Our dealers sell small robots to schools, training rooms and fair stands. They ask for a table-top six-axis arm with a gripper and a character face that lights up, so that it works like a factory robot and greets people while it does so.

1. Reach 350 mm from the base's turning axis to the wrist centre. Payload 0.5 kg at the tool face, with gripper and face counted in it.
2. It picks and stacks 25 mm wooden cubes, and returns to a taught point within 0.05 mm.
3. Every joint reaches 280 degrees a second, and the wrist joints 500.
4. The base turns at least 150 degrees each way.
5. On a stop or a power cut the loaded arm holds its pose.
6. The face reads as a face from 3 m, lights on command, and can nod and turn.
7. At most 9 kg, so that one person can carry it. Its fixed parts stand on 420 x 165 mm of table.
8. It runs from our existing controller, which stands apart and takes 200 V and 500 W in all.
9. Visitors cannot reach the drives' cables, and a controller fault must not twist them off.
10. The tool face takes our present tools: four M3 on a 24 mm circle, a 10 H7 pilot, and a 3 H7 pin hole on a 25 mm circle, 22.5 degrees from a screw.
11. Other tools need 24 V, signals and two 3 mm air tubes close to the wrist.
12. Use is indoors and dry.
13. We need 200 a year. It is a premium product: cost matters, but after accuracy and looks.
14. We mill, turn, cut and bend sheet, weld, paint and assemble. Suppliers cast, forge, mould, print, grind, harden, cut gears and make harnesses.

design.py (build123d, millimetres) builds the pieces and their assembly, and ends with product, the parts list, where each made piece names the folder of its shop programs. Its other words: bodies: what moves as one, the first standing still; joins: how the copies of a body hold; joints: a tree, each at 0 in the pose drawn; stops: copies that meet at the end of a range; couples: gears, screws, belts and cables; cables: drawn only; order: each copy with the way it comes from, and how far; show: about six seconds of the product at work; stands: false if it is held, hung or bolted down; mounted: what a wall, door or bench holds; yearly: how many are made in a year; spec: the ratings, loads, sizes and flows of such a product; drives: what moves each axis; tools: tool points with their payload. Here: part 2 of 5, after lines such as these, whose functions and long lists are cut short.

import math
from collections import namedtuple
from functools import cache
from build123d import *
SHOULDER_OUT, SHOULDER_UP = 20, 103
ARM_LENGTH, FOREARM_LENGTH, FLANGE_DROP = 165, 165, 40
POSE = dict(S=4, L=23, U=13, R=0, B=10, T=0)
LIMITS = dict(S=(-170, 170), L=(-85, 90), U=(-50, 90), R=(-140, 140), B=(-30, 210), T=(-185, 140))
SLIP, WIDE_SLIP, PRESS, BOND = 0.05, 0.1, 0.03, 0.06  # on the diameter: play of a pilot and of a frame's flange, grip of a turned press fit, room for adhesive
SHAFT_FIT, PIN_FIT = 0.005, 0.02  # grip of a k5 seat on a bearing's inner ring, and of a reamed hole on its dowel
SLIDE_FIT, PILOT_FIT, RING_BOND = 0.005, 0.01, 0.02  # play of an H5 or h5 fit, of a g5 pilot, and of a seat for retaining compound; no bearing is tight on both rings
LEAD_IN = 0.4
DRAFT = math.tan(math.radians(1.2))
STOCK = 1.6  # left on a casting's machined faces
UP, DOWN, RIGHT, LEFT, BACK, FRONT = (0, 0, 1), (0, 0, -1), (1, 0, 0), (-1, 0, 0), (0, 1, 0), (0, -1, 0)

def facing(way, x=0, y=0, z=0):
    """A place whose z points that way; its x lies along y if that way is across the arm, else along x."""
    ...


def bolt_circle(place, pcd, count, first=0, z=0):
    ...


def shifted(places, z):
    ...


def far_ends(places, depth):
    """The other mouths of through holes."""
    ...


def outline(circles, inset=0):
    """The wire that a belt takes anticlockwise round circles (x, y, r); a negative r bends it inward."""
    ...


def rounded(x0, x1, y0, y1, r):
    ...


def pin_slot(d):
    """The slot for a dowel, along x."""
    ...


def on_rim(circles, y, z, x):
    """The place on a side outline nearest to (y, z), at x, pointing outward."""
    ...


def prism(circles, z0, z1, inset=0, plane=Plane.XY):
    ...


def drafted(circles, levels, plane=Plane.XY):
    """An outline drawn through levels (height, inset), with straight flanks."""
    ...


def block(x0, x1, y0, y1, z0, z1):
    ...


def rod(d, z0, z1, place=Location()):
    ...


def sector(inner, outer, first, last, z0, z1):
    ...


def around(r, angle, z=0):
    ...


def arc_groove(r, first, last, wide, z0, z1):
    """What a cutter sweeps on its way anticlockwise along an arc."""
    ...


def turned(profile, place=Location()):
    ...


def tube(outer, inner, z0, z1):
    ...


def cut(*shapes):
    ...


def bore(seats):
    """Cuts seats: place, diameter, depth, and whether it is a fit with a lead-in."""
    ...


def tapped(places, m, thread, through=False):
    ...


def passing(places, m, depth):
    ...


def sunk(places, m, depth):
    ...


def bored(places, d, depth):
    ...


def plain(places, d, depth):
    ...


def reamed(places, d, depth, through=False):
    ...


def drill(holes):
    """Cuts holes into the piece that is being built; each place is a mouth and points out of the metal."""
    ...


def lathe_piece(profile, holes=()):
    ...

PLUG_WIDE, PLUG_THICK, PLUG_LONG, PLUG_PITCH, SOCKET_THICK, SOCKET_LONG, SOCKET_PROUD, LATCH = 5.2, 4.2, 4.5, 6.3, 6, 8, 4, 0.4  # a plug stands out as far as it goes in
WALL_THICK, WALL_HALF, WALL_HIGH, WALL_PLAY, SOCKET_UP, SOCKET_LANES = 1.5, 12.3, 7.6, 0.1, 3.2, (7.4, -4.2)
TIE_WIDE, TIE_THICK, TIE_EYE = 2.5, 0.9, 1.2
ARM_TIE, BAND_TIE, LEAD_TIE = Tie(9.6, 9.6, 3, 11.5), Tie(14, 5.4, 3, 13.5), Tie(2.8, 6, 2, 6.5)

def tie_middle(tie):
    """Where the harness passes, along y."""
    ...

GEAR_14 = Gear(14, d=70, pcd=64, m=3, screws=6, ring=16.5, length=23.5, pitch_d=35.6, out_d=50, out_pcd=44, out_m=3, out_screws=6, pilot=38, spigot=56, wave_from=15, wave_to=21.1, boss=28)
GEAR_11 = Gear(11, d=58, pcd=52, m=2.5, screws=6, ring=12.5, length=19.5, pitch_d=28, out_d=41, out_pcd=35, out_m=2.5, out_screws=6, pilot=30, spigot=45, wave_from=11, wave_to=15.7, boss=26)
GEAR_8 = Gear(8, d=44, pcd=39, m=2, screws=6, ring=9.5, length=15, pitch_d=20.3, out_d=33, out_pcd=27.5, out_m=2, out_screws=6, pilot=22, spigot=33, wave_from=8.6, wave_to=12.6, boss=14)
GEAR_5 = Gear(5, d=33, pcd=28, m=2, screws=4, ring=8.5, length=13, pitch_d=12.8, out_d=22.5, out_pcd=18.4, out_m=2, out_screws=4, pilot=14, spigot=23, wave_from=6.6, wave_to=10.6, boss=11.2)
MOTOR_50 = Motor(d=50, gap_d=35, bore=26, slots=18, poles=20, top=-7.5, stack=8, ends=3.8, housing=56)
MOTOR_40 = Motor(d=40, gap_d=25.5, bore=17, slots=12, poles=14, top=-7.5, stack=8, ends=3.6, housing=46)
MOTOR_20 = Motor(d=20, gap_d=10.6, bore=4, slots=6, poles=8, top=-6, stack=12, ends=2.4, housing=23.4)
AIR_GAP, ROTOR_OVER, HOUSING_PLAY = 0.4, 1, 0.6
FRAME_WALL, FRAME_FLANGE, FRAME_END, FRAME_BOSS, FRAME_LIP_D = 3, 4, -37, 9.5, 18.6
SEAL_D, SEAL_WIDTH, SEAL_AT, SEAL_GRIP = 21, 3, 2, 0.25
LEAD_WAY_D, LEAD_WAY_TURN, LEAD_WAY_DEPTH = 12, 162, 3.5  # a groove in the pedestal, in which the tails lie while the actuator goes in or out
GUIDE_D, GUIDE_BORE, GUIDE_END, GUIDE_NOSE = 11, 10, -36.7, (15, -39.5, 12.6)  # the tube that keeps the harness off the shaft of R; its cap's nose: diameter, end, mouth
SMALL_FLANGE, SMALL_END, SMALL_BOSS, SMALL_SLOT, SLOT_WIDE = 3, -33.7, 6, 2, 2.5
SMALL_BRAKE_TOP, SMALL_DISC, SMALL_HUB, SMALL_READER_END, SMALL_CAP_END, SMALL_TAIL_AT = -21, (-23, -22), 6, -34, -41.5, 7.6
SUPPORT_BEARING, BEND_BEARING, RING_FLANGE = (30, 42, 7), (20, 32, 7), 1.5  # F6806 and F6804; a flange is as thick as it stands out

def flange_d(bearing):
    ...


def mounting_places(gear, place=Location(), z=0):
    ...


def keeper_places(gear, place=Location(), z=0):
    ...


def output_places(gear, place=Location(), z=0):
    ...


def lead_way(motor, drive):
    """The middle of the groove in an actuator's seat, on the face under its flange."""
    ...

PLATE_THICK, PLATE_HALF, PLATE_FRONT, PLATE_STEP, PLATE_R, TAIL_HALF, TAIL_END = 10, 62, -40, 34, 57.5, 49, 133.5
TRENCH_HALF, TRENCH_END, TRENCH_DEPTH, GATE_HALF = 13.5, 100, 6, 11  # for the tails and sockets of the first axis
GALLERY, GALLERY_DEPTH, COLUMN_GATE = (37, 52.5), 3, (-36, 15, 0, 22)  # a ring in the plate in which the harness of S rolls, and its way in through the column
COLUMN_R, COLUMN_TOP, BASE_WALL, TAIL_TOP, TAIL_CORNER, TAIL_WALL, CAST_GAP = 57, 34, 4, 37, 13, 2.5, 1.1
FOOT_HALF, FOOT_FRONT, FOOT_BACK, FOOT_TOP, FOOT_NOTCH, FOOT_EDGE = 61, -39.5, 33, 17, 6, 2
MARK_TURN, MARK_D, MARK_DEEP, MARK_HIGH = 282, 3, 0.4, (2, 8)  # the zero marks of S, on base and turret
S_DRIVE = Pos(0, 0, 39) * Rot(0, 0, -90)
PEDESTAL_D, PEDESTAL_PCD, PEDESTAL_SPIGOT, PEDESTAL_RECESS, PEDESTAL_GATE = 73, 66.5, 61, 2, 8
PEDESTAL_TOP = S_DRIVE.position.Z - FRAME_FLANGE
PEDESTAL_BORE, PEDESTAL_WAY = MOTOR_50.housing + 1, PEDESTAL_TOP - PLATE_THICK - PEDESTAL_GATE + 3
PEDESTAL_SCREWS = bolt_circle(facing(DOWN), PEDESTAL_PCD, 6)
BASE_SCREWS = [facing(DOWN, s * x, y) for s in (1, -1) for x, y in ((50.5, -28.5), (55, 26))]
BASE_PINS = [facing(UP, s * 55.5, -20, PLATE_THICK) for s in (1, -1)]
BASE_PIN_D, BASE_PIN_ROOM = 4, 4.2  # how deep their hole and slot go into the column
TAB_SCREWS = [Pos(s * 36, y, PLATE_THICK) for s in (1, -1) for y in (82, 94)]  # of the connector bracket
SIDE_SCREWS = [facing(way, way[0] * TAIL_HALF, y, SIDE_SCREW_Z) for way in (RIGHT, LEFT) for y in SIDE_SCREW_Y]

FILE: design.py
def pedestal_profile():
    low, rim = PLATE_THICK - PEDESTAL_RECESS, PEDESTAL_TOP + PEDESTAL_RECESS
    return [(PEDESTAL_BORE, low, 0.3), (PEDESTAL_SPIGOT - SLIP, low, LEAD_IN), (PEDESTAL_SPIGOT - SLIP, PLATE_THICK), (PEDESTAL_D, PLATE_THICK, LEAD_IN), (PEDESTAL_D, rim, 0.3),
            (GEAR_14.d, rim, LEAD_IN), (GEAR_14.d, PEDESTAL_TOP), (PEDESTAL_BORE, PEDESTAL_TOP, LEAD_IN)]


def pedestal_holes():
    return tapped(shifted(PEDESTAL_SCREWS, -PLATE_THICK), 3, 7) + tapped(mounting_places(GEAR_14, S_DRIVE, -FRAME_FLANGE), 3, 8.2)


def make_pedestal():
    with BuildPart() as pedestal:
        add(lathe_piece(pedestal_profile(), pedestal_holes()))
        cut(block(-GATE_HALF, GATE_HALF, 0, PEDESTAL_D, 0, PLATE_THICK + PEDESTAL_GATE), rod(LEAD_WAY_D, -PEDESTAL_WAY, 0, lead_way(MOTOR_50, S_DRIVE)))
    return pedestal.part


def tail_section(wall, y0, y1):
    half, lean = TAIL_HALF + 0.5 - wall, (TAIL_TOP - PLATE_THICK) * DRAFT
    with BuildPart() as tail:
        with BuildSketch(Plane.XZ.offset(-y1)) as section:
            Polygon((-half, PLATE_THICK - wall), (half, PLATE_THICK - wall), (half - lean, TAIL_TOP - wall), (lean - half, TAIL_TOP - wall), align=None)
            fillet(section.vertices().group_by(Axis.Y)[-1], TAIL_CORNER - wall)
        extrude(amount=y1 - y0)
    return tail.part


@cache
def base_skin():
    high, x, y = COLUMN_TOP - PLATE_THICK, FOOT_HALF, FOOT_FRONT
    corner = [(x - FOOT_NOTCH - 2.5, y + 2.6, 2.6), (x - 2.2, y + 2, -3.2), (x - 2.6, y + FOOT_NOTCH + 2.5, 2.6), (x - 3, FOOT_BACK - 3, 3)]
    foot = corner + [(-a, b, r) for a, b, r in corner[::-1]]
    with BuildPart() as feet:
        add(drafted(foot, [(PLATE_THICK, 0), (FOOT_TOP, 0.3)]))
        fillet(feet.faces().sort_by(Axis.Z)[-1].edges(), FOOT_EDGE)
    with BuildPart() as skin:
        add(Solid.make_cone(COLUMN_R + high * DRAFT, COLUMN_R, high, Plane.XY.offset(PLATE_THICK)))
        add(feet.part)
    return skin.part


def zero_mark(z=0):
    """The axis of the cutter that makes it."""
    return around(COLUMN_R + MARK_D / 2 - MARK_DEEP, MARK_TURN, z)


def base_room():
    """The gallery round the pedestal, and its gate to the connectors, which is open below, so that the casting goes on over the harness."""
    return rod(2 * (COLUMN_R - BASE_WALL + 0.5), 0, COLUMN_TOP + 10) + prism(rounded(*COLUMN_GATE, 5), -COLUMN_R - 10, -FOOT_BACK, plane=Plane.XZ)


def base_holes():
    return tapped(shifted(BASE_SCREWS, -PLATE_THICK), 3, 4.3) + reamed([BASE_PINS[0] * Rot(180, 0, 0)], BASE_PIN_D, BASE_PIN_ROOM)


def make_base():
    with BuildPart() as base:
        add(base_skin())
        cut(base_room(), rod(MARK_D, -MARK_HIGH[0], 0, zero_mark(COLUMN_TOP)))
        cut(prism(pin_slot(BASE_PIN_D), 0, BASE_PIN_ROOM).moved(BASE_PINS[1]))
        drill(base_holes())
    return base.part


# The connectors stand on a steel bracket, which two tabs hold on the plate
BRACKET_THICK, BRACKET_HALF, BRACKET_LOW, BRACKET_LEG, BRACKET_TOP, BRACKET_FRONT, BRACKET_BACK = 2.5, 45, PLATE_THICK, 24, 33, 58, 133
BRACKET_SHOULDER, APRON_PLAY, TAB_SPAN, TAB_END, TAB_ROOT = 36, 0.8, (77, 99), 31.5, BRACKET_LOW + 2 * BRACKET_THICK
TAB_RELIEF = TAB_ROOT + 0.5  # how high the slots beside a tab reach
SOCKET_X, SOCKET_Z, SOCKET_SIZE, SOCKET_PITCH, CHAMBER_X = -9.5, 21.5, (36, 14), 43, 8.75
AIR_INLETS = [facing(BACK, x, BRACKET_BACK, SOCKET_Z) * Rot(0, 0, 90) for x in (19.5, 29)]
MAIN_SOCKET = facing(BACK, SOCKET_X, BRACKET_BACK, SOCKET_Z)
SOCKET_SCREWS = [MAIN_SOCKET * Pos(s * SOCKET_PITCH / 2, 0, 0) for s in (1, -1)]
AIR_HOLE = 6.2


def connector_bracket_holes():
    return (tapped(shifted(SIDE_SCREWS, BRACKET_HALF - TAIL_HALF), 2.5, BRACKET_THICK, True) + tapped(SOCKET_SCREWS, 2.5, BRACKET_THICK, True)
            + passing([p * Rot(180, 0, 0) for p in TAB_SCREWS], 3, BRACKET_THICK))


def make_connector_bracket():
    """The wired socket drops into its notch from above."""
    t, (wide, high), (y0, y1) = BRACKET_THICK, SOCKET_SIZE, TAB_SPAN
    trough = rounded(-BRACKET_HALF, BRACKET_HALF, BRACKET_LOW, BRACKET_TOP, 2 * t)
    with BuildPart() as tabs:
        add(prism(trough, -y1, -y0, plane=Plane.XZ))
        cut(prism(trough, -y1, -y0, t, Plane.XZ), block(-TAB_END, TAB_END, y0, y1, 0, 40), block(-60, 60, y0, y1, TAB_RELIEF, 40))
    with BuildPart() as bracket:
        with BuildSketch(Plane.XY.offset(BRACKET_LOW)):
            for inset, mode in ((0, Mode.ADD), (t, Mode.SUBTRACT)):
                add(Face(outline(rounded(-BRACKET_HALF, BRACKET_HALF, 0, BRACKET_BACK, 2 * t), inset)), mode=mode)
        extrude(amount=BRACKET_LEG - BRACKET_LOW)
        cut(block(-60, 60, -1, BRACKET_FRONT, 0, 40), block(-60, 60, y0 - t, y1 + t, 0, TAB_RELIEF))
        add([tabs.part, block(-BRACKET_SHOULDER, BRACKET_SHOULDER, BRACKET_BACK - t, BRACKET_BACK, BRACKET_LEG, BRACKET_TOP)])
        cut(block(-wide / 2, wide / 2, -BRACKET_TOP, high / 2, -t, 0).moved(MAIN_SOCKET), *(rod(AIR_HOLE, -t, 0, p) for p in AIR_INLETS))
        drill(connector_bracket_holes())
    return bracket.part


def make_tail_cover():
    """It stands on the plate, clear of the cast column. Its sides spring, so that their four tapered pads find the bracket's legs wherever the bends have left them."""
    front, pad = FOOT_BACK + CAST_GAP, TAIL_HALF - BRACKET_HALF
    with BuildPart() as cover:
        add(tail_section(0, front, TAIL_END))
        cut(tail_section(TAIL_WALL, 0, TAIL_END + 1), rod(2 * (COLUMN_R + 0.5 + CAST_GAP), 0, TAIL_TOP))
        with BuildSketch(Plane.XZ.offset(-BRACKET_BACK)):  # an apron closes what the bracket's back leaves open
            with Locations((0, BRACKET_LEG + APRON_PLAY)):
                Rectangle(2 * TAIL_HALF, TAIL_TOP, align=(Align.CENTER, Align.MIN))
            Rectangle(2 * (BRACKET_SHOULDER + APRON_PLAY), 2 * (BRACKET_TOP + APRON_PLAY), mode=Mode.SUBTRACT)
            with Locations((SOCKET_X, SOCKET_Z + SOCKET_SIZE[1] / 2 + APRON_PLAY)):
                Rectangle(SOCKET_SIZE[0] - 2 * APRON_PLAY, TAIL_TOP, align=(Align.CENTER, Align.MIN))
        add(extrude(amount=BRACKET_THICK, mode=Mode.PRIVATE) & tail_section(1, front, TAIL_END))
        add([turned([(0, -pad), (6, -pad), (10, -1.5), (0, -1.5)], p) for p in SIDE_SCREWS])
        drill(bored(shifted(SIDE_SCREWS, 0.5), 5.5, 0.5) + passing(SIDE_SCREWS, 2.5, pad))
    return cover.part


BOX_THICK, BOX_BEND, BOX_HALF, BOX_FRONT, BOX_BACK, BOX_TOP, BOX_FOOT, BOX_FOOT_CORNER = 1.5, 1.5, 52, 134, 319, 61, 74, 6
BOX_GAP, BOX_ARCH, BOX_EXIT = 0.5, (40, 35), (12, 34)  # half width and height of the openings for the plugs and the cable
BOX_WINDOW = (208, 294, 16, 42)
LID_SPAN, LID_CORNER = (182, 316, 5, 54), 3
LID_SCREWS = [facing(RIGHT, BOX_HALF + BOX_THICK, y, z) for y in (198, 305) for z in (13, 44.5)]
FOOT_SCREWS = [facing(UP, s * 65, y, BOX_THICK) for s in (1, -1) for y in (146, 308)]  # they go into tapped holes of the table
CLINCH_HOLE = 6.4


def make_rear_box():
    t, r = BOX_THICK, BOX_BEND
    y0, y1 = BOX_FRONT + t + r, BOX_BACK - t - r
    with BuildPart() as box:
        with BuildSketch(Plane.XZ.offset(-y1)) as hat:
            half = [(BOX_HALF, BOX_TOP), (BOX_HALF, t), (BOX_FOOT, t), (BOX_FOOT, 0), (BOX_HALF - t, 0), (BOX_HALF - t, BOX_TOP - t)]
            Polygon(*[(-x, z) for x, z in half], *half[::-1], align=None)
            for corners, radius in (((half[0], half[4]), r + t), ((half[1], half[5]), r)):
                fillet([v for v in hat.vertices() if (round(abs(v.X), 3), round(v.Y, 3)) in corners], radius)
        extrude(amount=y1 - y0)
        fillet([e for e in box.edges().filter_by(Axis.Z) if abs(e.center().X) > BOX_FOOT - 0.01], BOX_FOOT_CORNER)
        add([block(s * BOX_HALF, s * (BOX_HALF - t), BOX_FRONT, BOX_BACK, t + r + 0.5, BOX_TOP - t - r - 0.5) for s in (1, -1)])  # the sides close the corners
        wall = BOX_HALF - t - r - 0.5
        for y, way, (opening, high) in ((y0, -1, BOX_ARCH), (y1, 1, BOX_EXIT)):
            with BuildSketch(Plane.YZ) as end:
                Polygon((y, BOX_TOP), (y + way * (t + r), BOX_TOP), (y + way * (t + r), 0.5), (y + way * r, 0.5), (y + way * r, BOX_TOP - t), (y, BOX_TOP - t), align=None)
                for at, radius in (((y + way * (t + r), BOX_TOP), t + r - 0.001), ((y + way * r, BOX_TOP - t), r - 0.001)):
                    fillet(end.vertices().sort_by_distance((*at, 0))[0], radius)
            extrude(amount=wall, both=True)
            add(block(t + BOX_GAP - BOX_HALF, BOX_HALF - t - BOX_GAP, y + way * r, y + way * (t + r), t + r + 0.5, BOX_TOP - t - r - 0.5))
            cut(block(-opening, opening, y, y + way * 5, 0, high))
        cut(prism(rounded(*BOX_WINDOW, 4), BOX_HALF - 3, BOX_HALF + 1, plane=Plane.YZ))
        drill(plain(shifted(LID_SCREWS, -t), CLINCH_HOLE, t) + passing(FOOT_SCREWS, 6, t))
    return box.part


def make_box_lid():
    with BuildPart() as lid:
        add(prism(rounded(*LID_SPAN, LID_CORNER), BOX_HALF, BOX_HALF + BOX_THICK, plane=Plane.YZ))
        drill(passing(LID_SCREWS, 5, BOX_THICK))
    return lid.part


# ---------------------------------------------------------------- turret

DRUM_RIGHT, DRUM_LEFT, DRUM_R, DRUM_ROOM_R = 40, -46, 41.4, 36.5
TURRET_LOW, TURRET_WALL, TURRET_EDGE, NECK_BLEND, DRUM_EDGE = 34.7, 4, 4, 3.5, 0.8
DECK_BACK, DECK_KNEE, DECK_SLOPE, DECK_BLEND = 46.5, 27, 11, 120  # the turret's top falls toward the back, where the arm leans over it, and is level from there
NECK_DOME = ((0, -SHOULDER_OUT, -30), 124)
EAR_X, EAR_FRONT, EAR_BACK = 16, -44, 37
NECK = [(-25.5, -50, 20), (19.5, -50, 20), (0, 0, 39.5), (EAR_X, EAR_BACK, 10.5), (0, 33, 15.5), (-EAR_X, EAR_BACK, 10.5), (-6, 0, 39.5)]
RISER, RISER_D = (-28, -36.5), 16  # where the harness climbs into the drum
CARRIER_THICK, CARRIER_PILOT, CARRIER_PIN_D = 4, 1.5, 3
CARRIER_LOW = S_DRIVE.position.Z + GEAR_14.length
CARRIER_TOP = CARRIER_LOW + CARRIER_THICK
CARRIER_SCREWS = [facing(DOWN, s * EAR_X, y, CARRIER_LOW) for s in (1, -1) for y in (EAR_FRONT, EAR_BACK)]
CARRIER_PINS = [facing(DOWN, 0, y, CARRIER_LOW) for y in (EAR_FRONT, EAR_BACK)]
CARRIER_SLOT = CARRIER_PINS[1] * Rot(0, 0, 90)
SHOULDER_AXIS = facing(RIGHT, 0, -SHOULDER_OUT, SHOULDER_UP)
OUTPUT_GAP, SEAT_RING, DRUM_END_WALL, FLANGE_SUNK = 0.5, 8, 9, 2
SEAT_BORED = SEAT_RING + 0.2
L_DRIVE = SHOULDER_AXIS * Pos(0, 0, DRUM_RIGHT + OUTPUT_GAP - GEAR_14.length) * Rot(0, 0, 55)
SUPPORT_AT = DRUM_LEFT + FLANGE_SUNK - RING_FLANGE  # the far bearing is bonded in from outside, up to its flange; its seat is bored from the gear's side, in line with the gear's

# The end stops guard the harness. Each is met a degree past its axis's limit, through polyurethane, and bears its drive's peak torque
# A run into one at full speed spoils its pads. The encoders' zeros do not depend on the stops: they are taught with the flange in a fixture.
OVERRUN = 1
# S: a lug under the carrier meets a post on a ring that all six of the gear's screws hold. Their flanks are radial: 1190 N on 9 x 4 of pad.
STOP_RING, STOP_TURN, STOP_PLATE, STOP_PLAY, STOP_NOTCH, POST_SPAN, POST_PAD, LUG_HALF = (70, 51), 240, 2.2, 0.4, 6.4, (25.7, 34.7), 1.2, 3.5
STOP_LOW, POST_HALF = S_DRIVE.position.Z + GEAR_14.ring, 180 - LIMITS["S"][1] - OVERRUN - LUG_HALF
LUG_LOW, POST_TOP = STOP_LOW + STOP_PLATE + STOP_PLAY, CARRIER_LOW - STOP_PLAY
STOP_SCREWS = mounting_places(GEAR_14, S_DRIVE, GEAR_14.ring + STOP_PLATE)
# L and U: a hardened dowel in the left cheek runs in a groove in the drum's end, between two round pads: 1160 N on 8 x 5.5, and 360 N on 6 x 4.5.
CheekStop = namedtuple("CheekStop", "r wide pad pin long boss")  # the groove; the pads' height; the dowel, and its boss in the cheek
CHEEK_STOP, GROOVE_DEEP, PIN_REACH = {"L": CheekStop(31, 12, 6, 8, 20, 16), "U": CheekStop(27.5, 7, 5, 6, 16, 11)}, 6.5, 6

# A window under a lid in the back of each drum opens on its motor's plugs and on the earth screw
Hatch = namedtuple("Hatch", "r right window lid screws lug")  # the drum; heights of window and lid; angles of the lid's screws; height of the lug
TURRET_HATCH = Hatch(DRUM_R, DRUM_RIGHT, (3, 28), (-7, 37), (-3, 54), 13)
WINDOW_X, LID_X, LID_SCREW_X, LUG_X, LAND_DEEP = (-35, 5), (-40, 22), -9, 8.5, 6.4
LUG_LAND = [(0, 0, 4), (8, 0, 4)]

# The harness of S is a band of two layers. It lies in the plate's ring, rolls over in a loop that travels half as far as S, and comes back under a nylon guide
# The leads take the outer layer, and bend at 7.7 diameters; the air tubes and the earth wire take the inner one.
GUIDE_RING, GUIDE_TURN, GUIDE_LOW_FACE, GUIDE_THICK, GUIDE_RIB, GUIDE_TIE_TURN = (37.2, 52.3), (249, 465), 40, 2, 2.4, 257
GALLERY_R, GUIDE_POST_D, GUIDE_COUNTERBORE, GUIDE_GRIP = sum(GUIDE_RING) / 2, 6.6, 4.5, 12.5
GUIDE_SCREWS = [facing(DOWN, x, y, CARRIER_LOW) for x, y in ((8, -43), (8, 39.2), (-8, 39.2))]
GUIDE_TIE = around(GALLERY_R, GUIDE_TIE_TURN) * facing(FRONT)
GUIDE_TIE_ROOM = rounded(-BAND_TIE.wide / 2, BAND_TIE.wide / 2, GUIDE_LOW_FACE - BAND_TIE.high, GUIDE_LOW_FACE + GUIDE_THICK, 0.1)


def ball(centre, r):
    """A sphere whose poles and seam lie out of the way."""
    return Solid.make_sphere(r, Plane(centre, x_dir=DOWN, z_dir=BACK))


def carrier_outline(ear, middle):
    return [(-EAR_X, EAR_FRONT, ear), (EAR_X, EAR_FRONT, ear), (0, 0, middle), (EAR_X, EAR_BACK, ear), (-EAR_X, EAR_BACK, ear), (0, 0, middle)]


CARRIER_OUTLINE, CARRIER_RECESS = carrier_outline(4.8, 27.3), carrier_outline(5.5, 28)
GEAR_ROOM = carrier_outline(6.3, GEAR_14.d / 2 + 1)  # the turret's hollow turns close round the first gear and its stop ring, so its wall is milled


def carrier_holes():
    return (sunk(output_places(GEAR_14, S_DRIVE, CARRIER_THICK), 3, CARRIER_THICK) + passing(CARRIER_SCREWS, 4, CARRIER_THICK) + reamed(CARRIER_PINS[:1], CARRIER_PIN_D, CARRIER_THICK, True)
            + tapped(far_ends(GUIDE_SCREWS, CARRIER_THICK), 2, CARRIER_THICK, True))


def flank(half, side):
    """The face on one side of a stop, on a radius; y points into the stop."""
    return Rot(0, 0, side * half) * (Rot(180, 0, 0) if side > 0 else Location())


def wedge(span, half, pad=0):
    """A stop's plan about the x axis, with room for a pad behind each of its faces."""
    return Wire.make_polygon([(flank(half, side) * Pos(r, pad)).position for side in (-1, 1) for r in span[::-side]])


def stop_pads(span, half, z):
    """The middle of each pad's face; z points into the stop."""
    return [Pos(0, 0, z) * flank(half, side) * facing(BACK, sum(span) / 2) for side in (-1, 1)]


def make_flat_pad(long, high, thick):
    with BuildPart() as pad:
        Box(long, high, thick, align=(Align.CENTER, Align.CENTER, Align.MIN))
    return pad.part


def lug_outline():
    return wedge(POST_SPAN, LUG_HALF).moved(Rot(0, 0, STOP_TURN - 180))


def make_carrier():
    """It joins the first gear's output to the turret, and shuts the grease in."""
    with BuildPart() as carrier:
        add(prism(CARRIER_OUTLINE, CARRIER_LOW, CARRIER_TOP))
        extrude(Face(Pos(0, 0, LUG_LOW) * lug_outline()), CARRIER_LOW - LUG_LOW, UP)
        add(turned([(0, CARRIER_LOW - CARRIER_PILOT), (GEAR_14.pilot - SLIP, CARRIER_LOW - CARRIER_PILOT, LEAD_IN), (GEAR_14.pilot - SLIP, CARRIER_LOW), (0, CARRIER_LOW)]))
        cut(prism(pin_slot(CARRIER_PIN_D), -CARRIER_THICK, 0).moved(CARRIER_SLOT))
        drill(carrier_holes())
    return carrier.part


def stop_block_holes():
    return sunk(STOP_SCREWS, 3, STOP_PLATE)


def post_outline():
    return wedge(POST_SPAN, POST_HALF, POST_PAD).moved(Rot(0, 0, STOP_TURN))


STOP_FOOT = [(d, STOP_LOW, 0.15) for d in STOP_RING[::-1]]
NOTCH_PLAN = [(x, 0, STOP_NOTCH / 2) for x in (-STOP_NOTCH / 2, 0)]
STOP_NOTCHES = [p * Rot(0, 0, 180) for p in keeper_places(GEAR_14, S_DRIVE, GEAR_14.ring + STOP_PLATE)]


def make_stop_block():
    """The heads of the gear's two keeper screws lie in its notches."""
    with BuildPart() as stop:
        add(turned([*STOP_FOOT, (STOP_RING[0], STOP_LOW + STOP_PLATE), (STOP_RING[1], STOP_LOW + STOP_PLATE)]))
        extrude(Face(Pos(0, 0, STOP_LOW) * post_outline()), POST_TOP - STOP_LOW, UP)
        cut(*(prism(NOTCH_PLAN, -STOP_PLATE, 0).moved(p) for p in STOP_NOTCHES))
        drill(stop_block_holes())
    return stop.part


def drum_radius(r, x):
    return r - abs(x) * DRAFT


def drum(r, right, stock=0):
    """A joint's barrel along z, with draft both ways from the middle and a bevel at each end."""
    left_end, right_end = ([(0, end + s * stock), (2 * (drum_radius(r, end) - DRUM_EDGE - stock), end + s * stock), (2 * drum_radius(r, end), end - s * DRUM_EDGE)]
                           for end, s in ((DRUM_LEFT, -1), (right, 1)))
    return [*left_end, (2 * r, 0), *right_end[::-1]]


def drum_room(gear, motor, r, right):
    """The cored inside of a barrel, before its seats are bored."""
    floor, wall = right + OUTPUT_GAP - gear.length - FRAME_FLANGE, DRUM_LEFT + DRUM_END_WALL
    far, ring, mouth = SUPPORT_BEARING[1] - 2 * STOCK, motor.housing + HOUSING_PLAY - 2 * STOCK, gear.d - 2 * STOCK
    return [(0, DRUM_LEFT - 15), (far, DRUM_LEFT - 15), (far, wall), (2 * r, wall, 2), (2 * r, floor - SEAT_RING), (ring, floor - SEAT_RING),
            (ring, floor + STOCK), (mouth, floor + STOCK), (mouth, right + 15), (0, right + 15)]


def drum_seats(gear, motor, right, axis):
    depth, end = gear.length + FRAME_FLANGE - OUTPUT_GAP, drum_end(axis)
    return [(axis * Pos(0, 0, right), gear.d, depth, True), (axis * Pos(0, 0, right - depth), motor.housing + HOUSING_PLAY, SEAT_BORED, False),
            (end, flange_d(SUPPORT_BEARING) + 0.4, FLANGE_SUNK, False), (end * Pos(0, 0, -FLANGE_SUNK), SUPPORT_BEARING[1] + RING_BOND, DRUM_END_WALL - FLANGE_SUNK + 0.2, True)]


def drum_end(axis):
    return axis * Pos(0, 0, DRUM_LEFT) * Rot(180, 0, 0)


def groove_ends(joint):
    """The angles of a drum's two pads, on its left end; at the joint's zero the dowel stands below the axis."""
    stop = CHEEK_STOP[joint]
    beyond = OVERRUN + 2 * math.degrees(math.asin((stop.wide + stop.pin) / 4 / stop.r))
    return 90 - LIMITS[joint][1] - beyond, 90 - LIMITS[joint][0] + beyond


def stop_groove(joint, axis):
    return arc_groove(CHEEK_STOP[joint].r, *groove_ends(joint), CHEEK_STOP[joint].wide, -GROOVE_DEEP, 0).moved(drum_end(axis))


def window_outline(hatch):
    return rounded(*WINDOW_X, *hatch.window, 6)


def hatch_lug(hatch):
    """This and the lid's screws are placed from the drum's axis, in the link's directions."""
    return facing(BACK, LUG_X, hatch.r - LAND_DEEP, hatch.lug) * Rot(0, 0, 180)


def hatch_screws(hatch, above=0):
    return [Rot(a, 0, 0) * facing(BACK, LID_SCREW_X, drum_radius(hatch.r, LID_SCREW_X) + above) for a in hatch.screws]


def hatch_cuts(hatch):
    return [prism(window_outline(hatch), -hatch.r, -hatch.r / 2, plane=Plane.XZ), prism(LUG_LAND, 0, LAND_DEEP).moved(hatch_lug(hatch))]


def hatch_holes(hatch, centre=Location()):
    return tapped([centre * hatch_lug(hatch)], 3, 5.5) + tapped([centre * p for p in hatch_screws(hatch)], 2, 5, True)


def hatch_lid(hatch):
    with BuildPart() as lid:
        add(turned(drum(hatch.r + COVER_WALL, hatch.right), facing(RIGHT)))
        cut(turned(drum(hatch.r, hatch.right), facing(RIGHT)))
        add(prism(rounded(*LID_X, *hatch.lid, 8), -50, 0, plane=Plane.XZ), mode=Mode.INTERSECT)
        drill(sunk(hatch_screws(hatch, COVER_WALL), 2, COVER_WALL))
    return lid.part


def make_turret_lid():
    return hatch_lid(TURRET_HATCH)

def deck(drop=0):
    """All that lies under the turret's top."""
    reach, low, top = COLUMN_R + 20, TURRET_LOW - 10, DECK_BACK - drop
    with BuildPart() as slab:
        with BuildSketch(Plane.YZ) as side:
            Polygon((-reach, low), (reach, low), (reach, top), (DECK_KNEE, top), (-reach, top + (reach + DECK_KNEE) * math.tan(math.radians(DECK_SLOPE))), align=None)
            fillet(side.vertices().sort_by_distance((DECK_KNEE, top, 0))[0], DECK_BLEND)
        extrude(amount=reach, both=True)
    return slab.part


@cache
def turret_skin():
    with BuildPart() as neck:
        add(prism(NECK, TURRET_LOW, SHOULDER_UP) & ball(*NECK_DOME))
        fillet(neck.faces().filter_by(GeomType.SPHERE).edges(), 3)
    with BuildPart() as skin:
        add(deck())
        add(neck.part)
        fillet(skin.edges(Select.NEW), NECK_BLEND)
        add(rod(2 * COLUMN_R, 0, SHOULDER_UP), mode=Mode.INTERSECT)
        wall = skin.faces().filter_by(GeomType.CYLINDER).sort_by(SortBy.AREA)[-1]
        fillet([e for e in wall.edges() if TURRET_LOW < e.bounding_box().min.Z < CARRIER_TOP + 8], TURRET_EDGE)
        split(bisect_by=Plane.XY.offset(TURRET_LOW), keep=Keep.TOP)
        add(turned(drum(DRUM_R, DRUM_RIGHT), SHOULDER_AXIS))
    return skin.part


@cache
def turret_room():
    with BuildPart() as room:
        add(rod(2 * (COLUMN_R - TURRET_WALL), TURRET_LOW - 5, SHOULDER_UP) & deck(TURRET_WALL))
        add(prism(GEAR_ROOM, TURRET_LOW, CARRIER_TOP - STOCK, inset=STOCK))
        add((prism([(-8, 8, 20), (8, 8, 20)], CARRIER_LOW, SHOULDER_UP) & ball(NECK_DOME[0], NECK_DOME[1] - TURRET_WALL - 0.5)) - rod(2 * DRUM_R, -50, 50, SHOULDER_AXIS))
        add(turned(drum_room(GEAR_14, MOTOR_50, DRUM_ROOM_R, DRUM_RIGHT), SHOULDER_AXIS))
        add(prism(rounded(-33, 3, -37, -3, 5), CARRIER_LOW, CARRIER_TOP + 9))
        add(rod(RISER_D, TURRET_LOW, 85, Pos(*RISER)))
    return room.part


def make_loop_guide():
    """It hangs from the carrier on three posts, and a rib backs it against the turret."""
    top, (inner, outer) = GUIDE_LOW_FACE + GUIDE_THICK, GUIDE_RING
    with BuildPart() as guide:
        add(sector(inner, outer, *GUIDE_TURN, GUIDE_LOW_FACE, top))
        add(sector(GALLERY_R - GUIDE_RIB, GALLERY_R, GUIDE_TIE_TURN + 15, GUIDE_TURN[1], top, DECK_BACK + 4) & deck(TURRET_WALL + 0.3))
        add([rod(GUIDE_POST_D, 0, CARRIER_LOW - GUIDE_LOW_FACE, p) for p in GUIDE_SCREWS])
        cut(*(block(s * BAND_TIE.wide / 2, s * BAND_TIE.wide, 0, top, -1.5, 1.5).moved(GUIDE_TIE) for s in (1, -1)))
        mouths = shifted(GUIDE_SCREWS, CARRIER_LOW - GUIDE_LOW_FACE)
        drill(bored(mouths, GUIDE_COUNTERBORE, CARRIER_LOW - GUIDE_LOW_FACE - GUIDE_GRIP) + passing(mouths, 2, CARRIER_LOW - GUIDE_LOW_FACE))
    return guide.part


SHOULDER = Pos(SHOULDER_AXIS.position)


def turret_seats():
    return drum_seats(GEAR_14, MOTOR_50, DRUM_RIGHT, SHOULDER_AXIS)


def turret_holes():
    return (tapped(mounting_places(GEAR_14, L_DRIVE, -FRAME_FLANGE), 3, SEAT_RING, True) + tapped(shifted(CARRIER_SCREWS, -CARRIER_THICK), 4, 7.1)
            + reamed(shifted(CARRIER_PINS, -CARRIER_THICK), CARRIER_PIN_D - PIN_FIT, 4) + hatch_holes(TURRET_HATCH, SHOULDER))


def make_turret():
    with BuildPart() as turret:
        add(turret_skin())
        cut(turret_room())
        cut(prism(GEAR_ROOM, TURRET_LOW, CARRIER_TOP - STOCK), prism(CARRIER_RECESS, CARRIER_LOW, CARRIER_TOP))
        bore(turret_seats())
        cut(stop_groove("L", SHOULDER_AXIS), rod(MARK_D, 0, MARK_HIGH[1], zero_mark(TURRET_LOW)), *(s.moved(SHOULDER) for s in hatch_cuts(TURRET_HATCH)))
        drill(turret_holes())
    return turret.part


# ---------------------------------------------------------------- lower arm

ELBOW_RIGHT, ELBOW_R, ELBOW_ROOM_R = 36, 34.4, 30
ARM_SIDE = [(0, 0, 42), (-90, 68, 150), (0, ARM_LENGTH, 34.5), (-38, 112, -28), (-32, 63, -25)]  # bowed back, so that the forearm can fold
CHEEK_GAP, CHEEK_THICK, CHEEK_PAD = 1.2, 4, 0.8
RIGHT_CHEEK, LEFT_CHEEK = DRUM_RIGHT + CHEEK_GAP, DRUM_LEFT - CHEEK_GAP
RIGHT_SEAM, LEFT_SEAM = RIGHT_CHEEK + CHEEK_THICK, LEFT_CHEEK - CHEEK_THICK
RIGHT_PAD, LEFT_PAD = RIGHT_SEAM + CHEEK_PAD, LEFT_SEAM - CHEEK_PAD
COVER_WALL, COVER_PLAY, RIM_THICK, RIGHT_RIM, LEFT_RIM = 1.8, 0.7, 4.5, 5, 10
RIGHT_COVER, LEFT_COVER, RIGHT_LEAN, LEFT_LEAN = 14.5, 20.5, 1.3, 1  # height at the shoulder; degrees by which it falls toward the elbow
COVER_BEVEL, COVER_DROP, COVER_EDGE, COVER_BLEND = 15, 3.5, 4.5, 10
DIMPLE_D, DIMPLE_FLOOR, DIMPLE_DEPTH = 30, 21, 1.2
DIMPLE_TAIL, DIMPLE_FADE = (17, -40, 9), 1.8  # the elbow's dimple runs out down the arm, its floor rising by so many degrees
WEB_SIDE = [(-3, 55, 4), (7, 55, 4), (22, 71, 5), (22, 117, 5), (-4, 115, 4)]
WEB_POCKET = ((-23, 36, 69, 140), (-15, 31, 84, 140), 22)  # mouth, floor, and the floor's y
WEB_NICHE = ((-42, -28, 87, 114), (-40, -30, 90, 111), 12)
WEB_RELIEF = ((-34, -10, 76, 140), (-24, -14, 90, 140), 0)  # the rib between the two is set back, so that the folded forearm rolls clear of it
WEB_HOLLOWS = [((-42, 36, 40, 76), (-40, 34, 40, 64), -2), ((-42, -21, 83, 116), (-41, -23, 85, 114), 16.5)]  # from behind
JOURNAL_D, JOURNAL_BORE, JOURNAL_FLANGE_D, JOURNAL_FLANGE, JOURNAL_PCD = SUPPORT_BEARING[0], 24, 45, 3, 38
GEAR_CAP_FLANGE, GEAR_CAP_WALL, GEAR_CAP_FLOOR = {14: 2, 11: 1.5}, 3, 2
COVER_SCREW_SPOTS = [(-8, 96), (56, 30), (48, 135)]
JOINT_HEIGHTS = (0, ARM_LENGTH)
ARM_OUTPUTS = [(GEAR_14, facing(RIGHT, DRUM_RIGHT + OUTPUT_GAP - GEAR_14.length)), (GEAR_11, facing(RIGHT, ELBOW_RIGHT + OUTPUT_GAP - GEAR_11.length, 0, ARM_LENGTH))]
JOURNALS = [facing(LEFT, LEFT_PAD, 0, z) for z in JOINT_HEIGHTS]
JOURNAL_SCREWS, JOURNAL_JACKS = bolt_circle(Location(), JOURNAL_PCD, 4, 45), bolt_circle(Location(), JOURNAL_PCD, 2)  # two screws in the jacking holes draw it out
JOURNAL_TURNS = [j * Rot(0, 0, a) for j, a in zip(JOURNALS, (22, -22))]  # so that the harness passes midway between two heads
JOURNAL_END = LEFT_PAD - SUPPORT_AT - SUPPORT_BEARING[2]  # a journal slides in its bearing, so that the gear's bearing alone places the joint along its axis
# Once the joint is closed, each stop's dowel slides in by hand and is bonded with retaining compound, so that no press bears on the cheek
# A washer screwed to its tapped end rests on the boss and holds it flush until the compound has cured. Warmed, it is drawn out by the same thread.
CHEEK_STOPS = [(j * Pos(0, stop.r, LEFT_PAD - DRUM_LEFT - PIN_REACH + stop.long), stop) for j, stop in zip(JOURNALS, CHEEK_STOP.values())]
STOP_SPOT = 3  # how much wider than its dowel a boss's spot face is
JOURNAL_SPOT = JOURNAL_FLANGE_D + 0.6  # a spot face that only just clears the flange: it leaves 4.2 of wall beside the shoulder's dowel, and 1.7 beside the elbow's
SPOT_OVER = 1  # how much wider a spot face is than its cast pad
LINER_PLAY, LINER_WALL = 0.2, 1.2
RUN_X, RUN_Y, TIE_BOSS = -60.5, 20, 9  # where the harness climbs the left cheek
ARM_TIES = [facing(LEFT, RUN_X + tie_middle(ARM_TIE).position.Z, RUN_Y + ARM_TIE.reach, z) * Rot(0, 0, 180) for z in (62, 104)]
ARM_LUG = facing(LEFT, ARM_TIES[0].position.X, ARM_TIES[0].position.Y, 91) * Rot(0, 0, 90)


def arm_cover_screws(side):
    return [on_rim(ARM_SIDE, y, z, RIGHT_SEAM + 2.7 if side > 0 else LEFT_SEAM - 6) for y, z in COVER_SCREW_SPOTS]


def output_reach(gear, place):
    """From a gear's output face out to the pad on the right cheek."""
    return RIGHT_PAD - place.position.X - gear.length


def web_pocket(mouth, floor, y, mouth_y):
    return Solid.make_loft([Plane.XZ.offset(-at) * outline(rounded(*span, 4)) for span, at in ((mouth, mouth_y), (floor, y))], ruled=True)


def stop_boss(place, stop):
    d, high = stop.boss, LEFT_SEAM - place.position.X + 1
    return turned([(0, -high), (d + 3 * high * DRAFT, -high), (d, 0), (0, 0)], place)


@cache
def arm_casting():
    """Two cheeks with a rim for each cover, and the web between them; the pads still stand at their finished height."""
    inset = COVER_WALL + COVER_PLAY
    with BuildPart() as web:
        add(prism(WEB_SIDE, LEFT_CHEEK, RIGHT_CHEEK, plane=Plane.YZ))
        cut(*(web_pocket(*pocket, -9) for pocket in (WEB_POCKET, WEB_NICHE, WEB_RELIEF)), *(web_pocket(*hollow, 28) for hollow in WEB_HOLLOWS))
    with BuildPart() as arm:
        for cheek, seam, rim in ((RIGHT_CHEEK, RIGHT_SEAM, RIGHT_RIM), (LEFT_CHEEK, LEFT_SEAM, -LEFT_RIM)):
            lean = abs(rim) * DRAFT * 1.5
            add(drafted(ARM_SIDE, [(cheek, 0), (seam, 0.1)], Plane.YZ))
            add(drafted(ARM_SIDE, [(seam, inset), (seam + rim, inset + lean)], Plane.YZ) - drafted(ARM_SIDE, [(seam, inset + RIM_THICK), (seam + rim, inset + RIM_THICK - lean)], Plane.YZ))
        add(web.part)
        add(rod(2 * (ELBOW_R - 0.5), ELBOW_RIGHT + CHEEK_GAP, RIGHT_CHEEK, facing(RIGHT, 0, 0, ARM_LENGTH)))
        for gear, place in ARM_OUTPUTS:
            add(rod(gear.out_d + 2, gear.length, gear.length + output_reach(gear, place), place))
        add([rod(JOURNAL_SPOT - SPOT_OVER, -2, 0, p) for p in JOURNALS] + [stop_boss(p, stop) for p, stop in CHEEK_STOPS])
        add([turned([(0, -5), (TIE_BOSS + 2, -5), (TIE_BOSS, 0), (0, 0)], p) for p in (*ARM_TIES, ARM_LUG)])
    return arm.part


def arm_seats():
    right = [(place * Pos(0, 0, RIGHT_PAD - place.position.X), gear.pilot, output_reach(gear, place), True) for gear, place in ARM_OUTPUTS]
    return right + [(p, JOURNAL_D, LEFT_CHEEK - LEFT_PAD, True) for p in JOURNALS]


def arm_holes():
    holes = tapped([j * p for j in JOURNAL_TURNS for p in JOURNAL_SCREWS], 3, LEFT_CHEEK - LEFT_PAD, True) + tapped(ARM_TIES, 3, 4.6) + tapped([ARM_LUG], 3, 5.5)
    holes += [h for p, stop in CHEEK_STOPS for h in reamed([p], stop.pin + SLIP, LEFT_CHEEK - p.position.X, True)]
    for gear, place in ARM_OUTPUTS:
        holes += passing(output_places(gear, place, output_reach(gear, place)), gear.out_m, output_reach(gear, place))
    return holes + tapped(shifted(arm_cover_screws(1) + arm_cover_screws(-1), -COVER_WALL - COVER_PLAY), 2, RIM_THICK, True)


def make_lower_arm():
    with BuildPart() as arm:
        add(arm_casting())
        cut(*(rod(JOURNAL_SPOT, 0, LEFT_RIM, p) for p in JOURNALS), *(rod(stop.pin + STOP_SPOT, 0, LEFT_RIM, p) for p, stop in CHEEK_STOPS))
        bore(arm_seats())
        drill(arm_holes())
    return arm.part


def arm_cover_body(height, lean, wall):
    """A cover from x = 0 outward, bevelled and blended, with a dimple on each joint; with wall, the room inside."""
    top = height - wall
    with BuildPart() as body:
        add(prism(ARM_SIDE, -3, top, wall, Plane.YZ))
        face = body.faces().sort_by(Axis.X)[-1]
        chamfer(face.edges(), COVER_BEVEL - wall, COVER_DROP * (1 - wall / COVER_BEVEL), reference=face)
        rims = body.edges().group_by(Axis.X)
        fillet(body.faces().sort_by(Axis.X)[-1].edges(), COVER_BLEND)
        fillet([e for e in body.edges() if e.bounding_box().size.X < 0.01 and abs(e.center().X - rims[-3][0].center().X) < 0.01], COVER_EDGE - wall)
        flank = (DIMPLE_D - DIMPLE_FLOOR) / 2
        cut(turned([(0, -DIMPLE_DEPTH), (DIMPLE_FLOOR, -DIMPLE_DEPTH), (DIMPLE_D + 2 * flank, DIMPLE_DEPTH), (0, DIMPLE_DEPTH)], facing(RIGHT, top)))
        cut(drafted([(0, 0, DIMPLE_D / 2), DIMPLE_TAIL], [(-DIMPLE_DEPTH, flank), (DIMPLE_DEPTH, -flank)], Plane.YZ).moved(Pos(top, 0, ARM_LENGTH) * Rot(0, -DIMPLE_FADE, 0)))
    return body.part.moved(Rot(0, -lean, 0))


def screw_on(places):
    """Pads that bridge the play between a cover and its cast rim, and the screws' holes through them."""
    add([rod(4.6, -COVER_WALL - COVER_PLAY, -1, p) for p in places])
    drill(sunk(places, 2, COVER_WALL + COVER_PLAY))


def arm_cover(side, seam, height, lean):
    with BuildPart() as cover:
        with Locations((abs(seam), 0, 0)):
            add(arm_cover_body(height, lean, 0))
            cut(arm_cover_body(height, lean, COVER_WALL))
        split(bisect_by=Plane.YZ.offset(abs(seam)), keep=Keep.TOP)
        if side < 0:
            mirror(about=Plane.YZ, mode=Mode.REPLACE)
        screw_on(arm_cover_screws(side))
    return cover.part


def make_right_arm_cover():
    return arm_cover(1, RIGHT_SEAM, RIGHT_COVER, RIGHT_LEAN)


def make_left_arm_cover():
    """Deeper than the right one: the harness climbs under it."""
    return arm_cover(-1, LEFT_SEAM, LEFT_COVER, LEFT_LEAN)


def gear_cap_profile(gear, place):
    """It centres the cheek on a gear's output and shuts the grease in. z = 0 is the cheek's pad."""
    nose, flange = -output_reach(gear, place) - 1.5, GEAR_CAP_FLANGE[gear.size]
    return [(0, nose), (gear.pilot - SLIP, nose, LEAD_IN), (gear.pilot - SLIP, 0), (gear.out_d + 1, 0, 0.2), (gear.out_d + 1, flange, 0.3),
            (gear.pilot - 2 * GEAR_CAP_WALL, flange, LEAD_IN), (gear.pilot - 2 * GEAR_CAP_WALL, nose + GEAR_CAP_FLOOR), (0, nose + GEAR_CAP_FLOOR)]


def gear_cap_holes(gear):
    flange = GEAR_CAP_FLANGE[gear.size]
    return passing(output_places(gear, z=flange - gear.length), gear.out_m, flange)


def make_shoulder_gear_cap():
    return lathe_piece(gear_cap_profile(*ARM_OUTPUTS[0]), gear_cap_holes(GEAR_14))


def make_elbow_gear_cap():
    return lathe_piece(gear_cap_profile(*ARM_OUTPUTS[1]), gear_cap_holes(GEAR_11))


def journal_profile():
    """The hollow pin in a left cheek, through which the harness twists. z = 0 is the cheek's pad."""
    return [(JOURNAL_BORE, JOURNAL_END, 0.3), (JOURNAL_D - PILOT_FIT, JOURNAL_END, 0.8), (JOURNAL_D - PILOT_FIT, 0), (JOURNAL_FLANGE_D, 0, 0.3),
            (JOURNAL_FLANGE_D, JOURNAL_FLANGE, LEAD_IN), (JOURNAL_BORE, JOURNAL_FLANGE, LEAD_IN)]


def journal_holes():
    return passing(shifted(JOURNAL_SCREWS, JOURNAL_FLANGE), 3, JOURNAL_FLANGE) + tapped(shifted(JOURNAL_JACKS, JOURNAL_FLANGE), 3, JOURNAL_FLANGE, True)


def make_journal():
    return lathe_piece(journal_profile(), journal_holes())


def make_journal_liner():
    """A nylon bush that keeps the twisting harness off a journal's metal."""
    outer, inner, z0, z1 = JOURNAL_BORE - LINER_PLAY, JOURNAL_BORE - LINER_PLAY - 2 * LINER_WALL, JOURNAL_END - 0.5, JOURNAL_FLANGE + 0.5
    return lathe_piece([(inner, z0, 0.3), (outer, z0), (outer, z1), (inner, z1, 0.3)])


# ---------------------------------------------------------------- elbow

ELBOW_AXIS = facing(RIGHT)
U_DRIVE = ELBOW_AXIS * Pos(0, 0, ELBOW_RIGHT + OUTPUT_GAP - GEAR_11.length)
NOSE_D, NOSE_FACE, ROLL_FACE, NOSE_GRIP, NOSE_PILOT = 62, -35, -36, 4.5, 1.5
R_DRIVE = facing(BACK, 0, ROLL_FACE - GEAR_11.length) * Rot(0, 0, 90)
# The guide tube is held at both ends, by a collar in the nose and by the roll motor's cap. The collar's sizes run forward from the elbow's axis
COLLAR_D, COLLAR_TAIL_D, COLLAR_BACK, COLLAR_SHOULDER, COLLAR_FRONT, COLLAR_SEAL_D, GUIDE_MOUTH = 22, 17, 32, 34.5, 39, 18, 33
GUIDE_LENGTH = -R_DRIVE.position.Y - GUIDE_END - GUIDE_MOUTH
ACCESS_D, ACCESS_RELIEF_D, ACCESS_RELIEF_DEEP = 6, 8, 1  # the holes for the roll screws' driver; where two of them pass the floor of the gear's seat, it is relieved for the drill
ELBOW_HATCH = Hatch(ELBOW_R, ELBOW_RIGHT, (-14, 14), (-25, 25), (35, -35), 9)
# R stops where a hardened dowel in the nose meets one of two pads on a block that three of the gear's screws hold: 330 N on 5 x 4.5
ROLL_STOP_R, ROLL_PIN_D, ROLL_PIN_LONG, ROLL_PIN_DEEP, ROLL_STOPS = 25, 5, 16, 11, (5, 0, 1)
ROLL_PIN = R_DRIVE * around(ROLL_STOP_R, 180, NOSE_FACE - R_DRIVE.position.Y) * Rot(180, 0, 0)
ROLL_BLOCK, ROLL_BLOCK_HALF, ROLL_FOOT, ROLL_SLOT, ROLL_PAD = (21.2, 28.8), 69, 2.5, 7, (7, 5, 5)
ROLL_PAD_HALF = 180 - LIMITS["R"][1] - OVERRUN - math.degrees(math.asin(ROLL_PIN_D / 2 / ROLL_STOP_R))
ROLL_FOOT_TOP = GEAR_11.ring + ROLL_FOOT
ROLL_STOP_SCREWS = [mounting_places(GEAR_11, z=ROLL_FOOT_TOP)[k] for k in ROLL_STOPS]


@cache
def elbow_skin():
    with BuildPart() as skin:
        add(turned(drum(ELBOW_R, ELBOW_RIGHT), ELBOW_AXIS))
        add(turned([(0, 5), (NOSE_D, 5), (NOSE_D, -NOSE_FACE), (GEAR_11.out_d, -NOSE_FACE), (GEAR_11.out_d, -ROLL_FACE), (GEAR_11.pilot - SLIP, -ROLL_FACE),
                    (GEAR_11.pilot - SLIP, NOSE_PILOT - ROLL_FACE, LEAD_IN), (0, NOSE_PILOT - ROLL_FACE)], facing(FRONT)))
    return skin.part


def elbow_room():
    funnel = turned([(0, 20), (26, 20), (26, 28), (COLLAR_TAIL_D, COLLAR_BACK), (0, COLLAR_BACK)], facing(FRONT)) & block(-20, 5.5, -40, 0, -20, 20)
    return turned(drum_room(GEAR_11, MOTOR_40, ELBOW_ROOM_R, ELBOW_RIGHT), ELBOW_AXIS) + funnel


def elbow_seats():
    return drum_seats(GEAR_11, MOTOR_40, ELBOW_RIGHT, ELBOW_AXIS)


def collar_seats():
    tip = NOSE_PILOT - ROLL_FACE
    return [(facing(FRONT, 0, -tip), COLLAR_D, tip - COLLAR_SHOULDER, True), (facing(FRONT, 0, -COLLAR_SHOULDER), COLLAR_TAIL_D + 2, COLLAR_SHOULDER - COLLAR_BACK + 1, False)]


def elbow_holes():
    reach = ELBOW_R - ROLL_FACE
    return (tapped(mounting_places(GEAR_11, U_DRIVE, -FRAME_FLANGE), 2.5, SEAT_RING, True) + bored(output_places(GEAR_11, R_DRIVE, reach), ACCESS_D, reach - NOSE_GRIP)
            + passing([p * Rot(180, 0, 0) for p in output_places(GEAR_11, R_DRIVE)], 2.5, NOSE_GRIP) + reamed([ROLL_PIN], ROLL_PIN_D - PIN_FIT, ROLL_PIN_DEEP) + hatch_holes(ELBOW_HATCH))


def access_reliefs():
    """The two ends of each relief's middle line, on the seat's floor: it runs along a hole, and stops 0.2 short of the seat's wall."""
    floor, z = U_DRIVE.position.X - FRAME_FLANGE, GEAR_11.out_pcd / 2 * math.sin(math.pi / GEAR_11.out_screws)
    y = math.sqrt(((GEAR_11.d - ACCESS_RELIEF_D) / 2 - 0.2) ** 2 - z**2)
    return [[Pos(floor, side * end, half * z) for end in (y - ACCESS_RELIEF_D, y)] for side in (1, -1) for half in (1, -1)]


def make_elbow_housing():
    with BuildPart() as elbow:
        add(elbow_skin())
        cut(elbow_room())
        bore(elbow_seats() + collar_seats())
        cut(stop_groove("U", ELBOW_AXIS), *hatch_cuts(ELBOW_HATCH))
        for ends in access_reliefs():
            floor = ends[0].position.X
            cut(prism([(p.position.Y, p.position.Z, ACCESS_RELIEF_D / 2) for p in ends], floor - ACCESS_RELIEF_DEEP, floor, plane=Plane.YZ))
        drill(elbow_holes())
    return elbow.part


def horns_outline():
    return wedge((ROLL_BLOCK[0] - 4, ROLL_BLOCK[1] + 4), ROLL_PAD_HALF, ROLL_PAD[2])


def roll_stop_holes():
    return sunk(ROLL_STOP_SCREWS, 2.5, ROLL_FOOT)


def make_roll_stop():
    """The dowel passes over its feet; each of its two horns backs a pad."""
    top = ROLL_FOOT_TOP + ROLL_PAD[1]
    with BuildPart() as stop:
        extrude(Face(Pos(0, 0, ROLL_FOOT_TOP) * horns_outline()), ROLL_PAD[1], UP)
        add(sector(*ROLL_BLOCK, -ROLL_BLOCK_HALF, ROLL_BLOCK_HALF, 0, top), mode=Mode.INTERSECT)
        cut(block(0, GEAR_11.d, -ROLL_SLOT / 2, ROLL_SLOT / 2, 0, top))
        add(sector(*ROLL_BLOCK, -ROLL_BLOCK_HALF, ROLL_BLOCK_HALF, GEAR_11.ring, ROLL_FOOT_TOP))
        drill(roll_stop_holes())
    return stop.part


def make_elbow_lid():
    """It also shuts the holes through which the forearm's screws are driven."""
    return hatch_lid(ELBOW_HATCH)


def guide_collar_profile():
    """It holds the roll shaft's seal and the guide tube, and its chamfered lip covers the tube's edge."""
    outer, floor, seat_d = COLLAR_D + PRESS, COLLAR_FRONT - SEAL_WIDTH - 0.2, GUIDE_D + RING_BOND
    return [(GUIDE_BORE, COLLAR_BACK, 0.7), (COLLAR_TAIL_D, COLLAR_BACK, 0.3), (COLLAR_TAIL_D, COLLAR_SHOULDER), (outer, COLLAR_SHOULDER, 0.3), (outer, COLLAR_FRONT, 0.3),
            (COLLAR_SEAL_D, COLLAR_FRONT, 0.3), (COLLAR_SEAL_D, floor), (seat_d, floor, 0.3), (seat_d, GUIDE_MOUTH), (GUIDE_BORE, GUIDE_MOUTH)]


def make_guide_collar():
    return lathe_piece(guide_collar_profile())


def make_guide_tube():
    return lathe_piece(tube(GUIDE_D, GUIDE_BORE, 0, GUIDE_LENGTH))


# ---------------------------------------------------------------- forearm

BEND_Y = -FOREARM_LENGTH
FOREARM_SIDE = [(BEND_Y, 0, 31), (-114, -5, 30), (-79, -21, 14), (-81, 0, 32), (-79, 21, 14), (-114, 5, 30)]
FORK_HALF, FORK_OUT, FOREARM_CROWN, FORK_ROOM_R, FORK_THROAT = 25.5, 33, 0.8, 46.5, -127
BARREL_D, BARREL_BACK, BARREL_FRONT = 66, -35.7, -69
BARREL_THREAD = 9.6  # the roll gear's holes lie deep in the barrel, and run through into the hollow, so that their long tap cannot bottom
FOREARM_HALF, CROWN_Y, CROWN_ACROSS, CROWN_ALONG = 46.5, -126, 130, 700  # the covers' highest point, and the radii of their crown
CREASE_X, CREASE_Z, CREASE_SLOPE = 44.3, -24, 24  # below this line each cover falls away in a facet
COVER_SEAM = [(-210, 2.5), (-172, 2.5), (-169, -5), (-75, -5), (-72, 1.5), (-30, 1.5)]
SEAM_GAP = 0.15
BEND_SEAT, BEND_BOSS, MOTOR_PAD, BELT_SPAN, BELT_SLOPE, SPOT_FACE = 25, 21, 28, 60.95, -14, 0.3
B_GEAR = facing(LEFT, BEND_SEAT + GEAR_8.ring, BEND_Y)
BELT_LINE = facing(RIGHT, 0, BEND_Y) * Rot(0, 0, BELT_SLOPE)
B_DRIVE = BELT_LINE * Pos(BELT_SPAN, 0, MOTOR_PAD + SMALL_FLANGE)
FOREARM_ROOM = [(-106, -18.5, 10), (-72.5, -23.5, 5), (-72.5, 23.5, 5), (-108, 20.5, 8)]
FOREARM_WINDOW = rounded(-113, -72, -22, 22, 8)
PORT_TILT = 36
PORT = Pos(0, -100.5, 41.5) * Rot(PORT_TILT, 0, 0)  # the user's connections: z points out of the plate
PORT_RIM = [(-13, -9, 9), (0, -4, 14.5), (13, -9, 9), (13, 9, 9), (0, 4, 14.5), (-13, 9, 9)]
PORT_HOLE, PORT_PLATE, PORT_THICK = rounded(-17, 17, -10, 10, 4), rounded(-20, 20, -16, 16, 7), 1.5
PORT_LAND = rounded(-30, 30, -16.5, 25, 4)
PORT_SCREWS = [PORT * Pos(x, y, 0) for x, y in ((-11, -13.2), (11, -13.2), (-11, 13.2), (11, 13.2))]
USER_SOCKET, USER_CUTOUT = Pos(-5.5, 0, PORT_THICK), (15, 11)
AIR_OUTLETS = [Pos(11, y, PORT_THICK) for y in (-4.8, 4.8)]
# Under the left cover a nylon tray lies on a milled pad. It carries the sockets of R, the wrist's coupler and the saddle for the harness that leaves the roll tube.
# In its well the wrist's three leads, bonded edge to edge, lie in a flat coil of 250 from the well's mouth to the drum's slot. It winds onto the wrist's drum as B turns, and never bends under 7 diameters.
# Wound solid at B's upper stop it takes 238 (242 with leads of 2.1 on a drum 0.3 over size); at the lower stop the well has room for 261 (258).
PAD_DEEP, PAD_D, PAD_TAIL = 2, 59, rounded(10, 52.5, -23.5, 23.5, 5)
LEFT_FACE = facing(LEFT, -FORK_OUT, BEND_Y)
TRAY = LEFT_FACE * Pos(0, 0, -PAD_DEEP)  # its x points back and its y down
TRAY_TAIL, TRAY_FLOOR, TRAY_HIGH, TRAY_WALL, DRUM_PLAY = rounded(10, 51.5, -22.5, 22.5, 5), 2.4, 8.4, 1.2, 1
TRAY_SCREWS = [Pos(u, v, TRAY_FLOOR) for u, v in ((25, -18), (47, 17))]
WELL_R, WELL_HIGH, DRUM_D, COIL_ENTRY, COIL_GAP, COIL_TIE = 26.4, 7.5, 26, 57, 45, 13.5
TRAY_SOCKETS, COUPLER_LANE, TRAY_WALL_END = Pos(42.5, -10, TRAY_FLOOR), 15.7, 20.5
COUPLER = TRAY_SOCKETS * facing(RIGHT, SOCKET_PROUD, COUPLER_LANE, SOCKET_UP)
COIL_MOUTH = around(WELL_R - 1.1, COIL_ENTRY)  # the leads come in along its y
LEAD_TIE_AT = COIL_MOUTH * Pos(LEAD_TIE.reach, -COIL_TIE, TRAY_FLOOR - TIE_THICK) * Rot(0, 0, 180)  # its eye lies in a pocket, and cannot swivel
ROLL_SADDLE, SADDLE_THICK, SADDLE_WAIST, SADDLE_ARM = Pos(56.5, -1.2, -17), 3.3, 2.2, 3.5
ROLL_TIE_ROOM = rounded(-SADDLE_THICK, 6.4, -SADDLE_WAIST, SADDLE_WAIST, 0.05)
FOREARM_LUGS = [facing(LEFT, SPOT_FACE - FORK_OUT, y, -26.5) * Rot(0, 0, -90) for y in (-97, -107)]  # where the harness's earth wire ends, and the wrist's begins
# B stops where a sleeved screw head on the wrist meets one of two hardened dowels in this cheek: 130 N on 5 x 2. The screw goes in through the cheek, after the wrist
BEND_STOP_R, BEND_STOP_TURN, BEND_STOP_PIN, STOP_SLEEVE, STOP_ACCESS_D = 23, 42, (5, 10), 8, 8.5
BEND_STOP_GAP = OVERRUN + 2 * math.degrees(math.asin((STOP_SLEEVE + BEND_STOP_PIN[0]) / 4 / BEND_STOP_R))
BEND_STOPS = [TRAY * around(BEND_STOP_R, BEND_STOP_TURN + end + s * BEND_STOP_GAP) for end, s in zip(LIMITS["B"], (-1, 1))]
STOP_ACCESS = TRAY * around(BEND_STOP_R, BEND_STOP_TURN + POSE["B"])
MOTOR_SEAT = BELT_LINE * Pos(BELT_SPAN, 0, 0)
MOTOR_POCKETS = [(GEAR_5.d + 1, MOTOR_PAD, FORK_OUT), (MOTOR_20.housing + HOUSING_PLAY, MOTOR_PAD + SMALL_FLANGE + SMALL_CAP_END - 1, MOTOR_PAD)]
RIM_NOTCH, RIM_NOTCH_AT = rounded(-8, 8, -28, -6, 6.5), MOTOR_SEAT * Rot(0, 0, -BELT_SLOPE)  # the motor's pocket opens through the rim below it, under the cover


def forearm_cover_screws(side, half):
    return [on_rim(FOREARM_SIDE, y, half * 36, side * (FORK_HALF + 4)) for y in (-136, -86)]
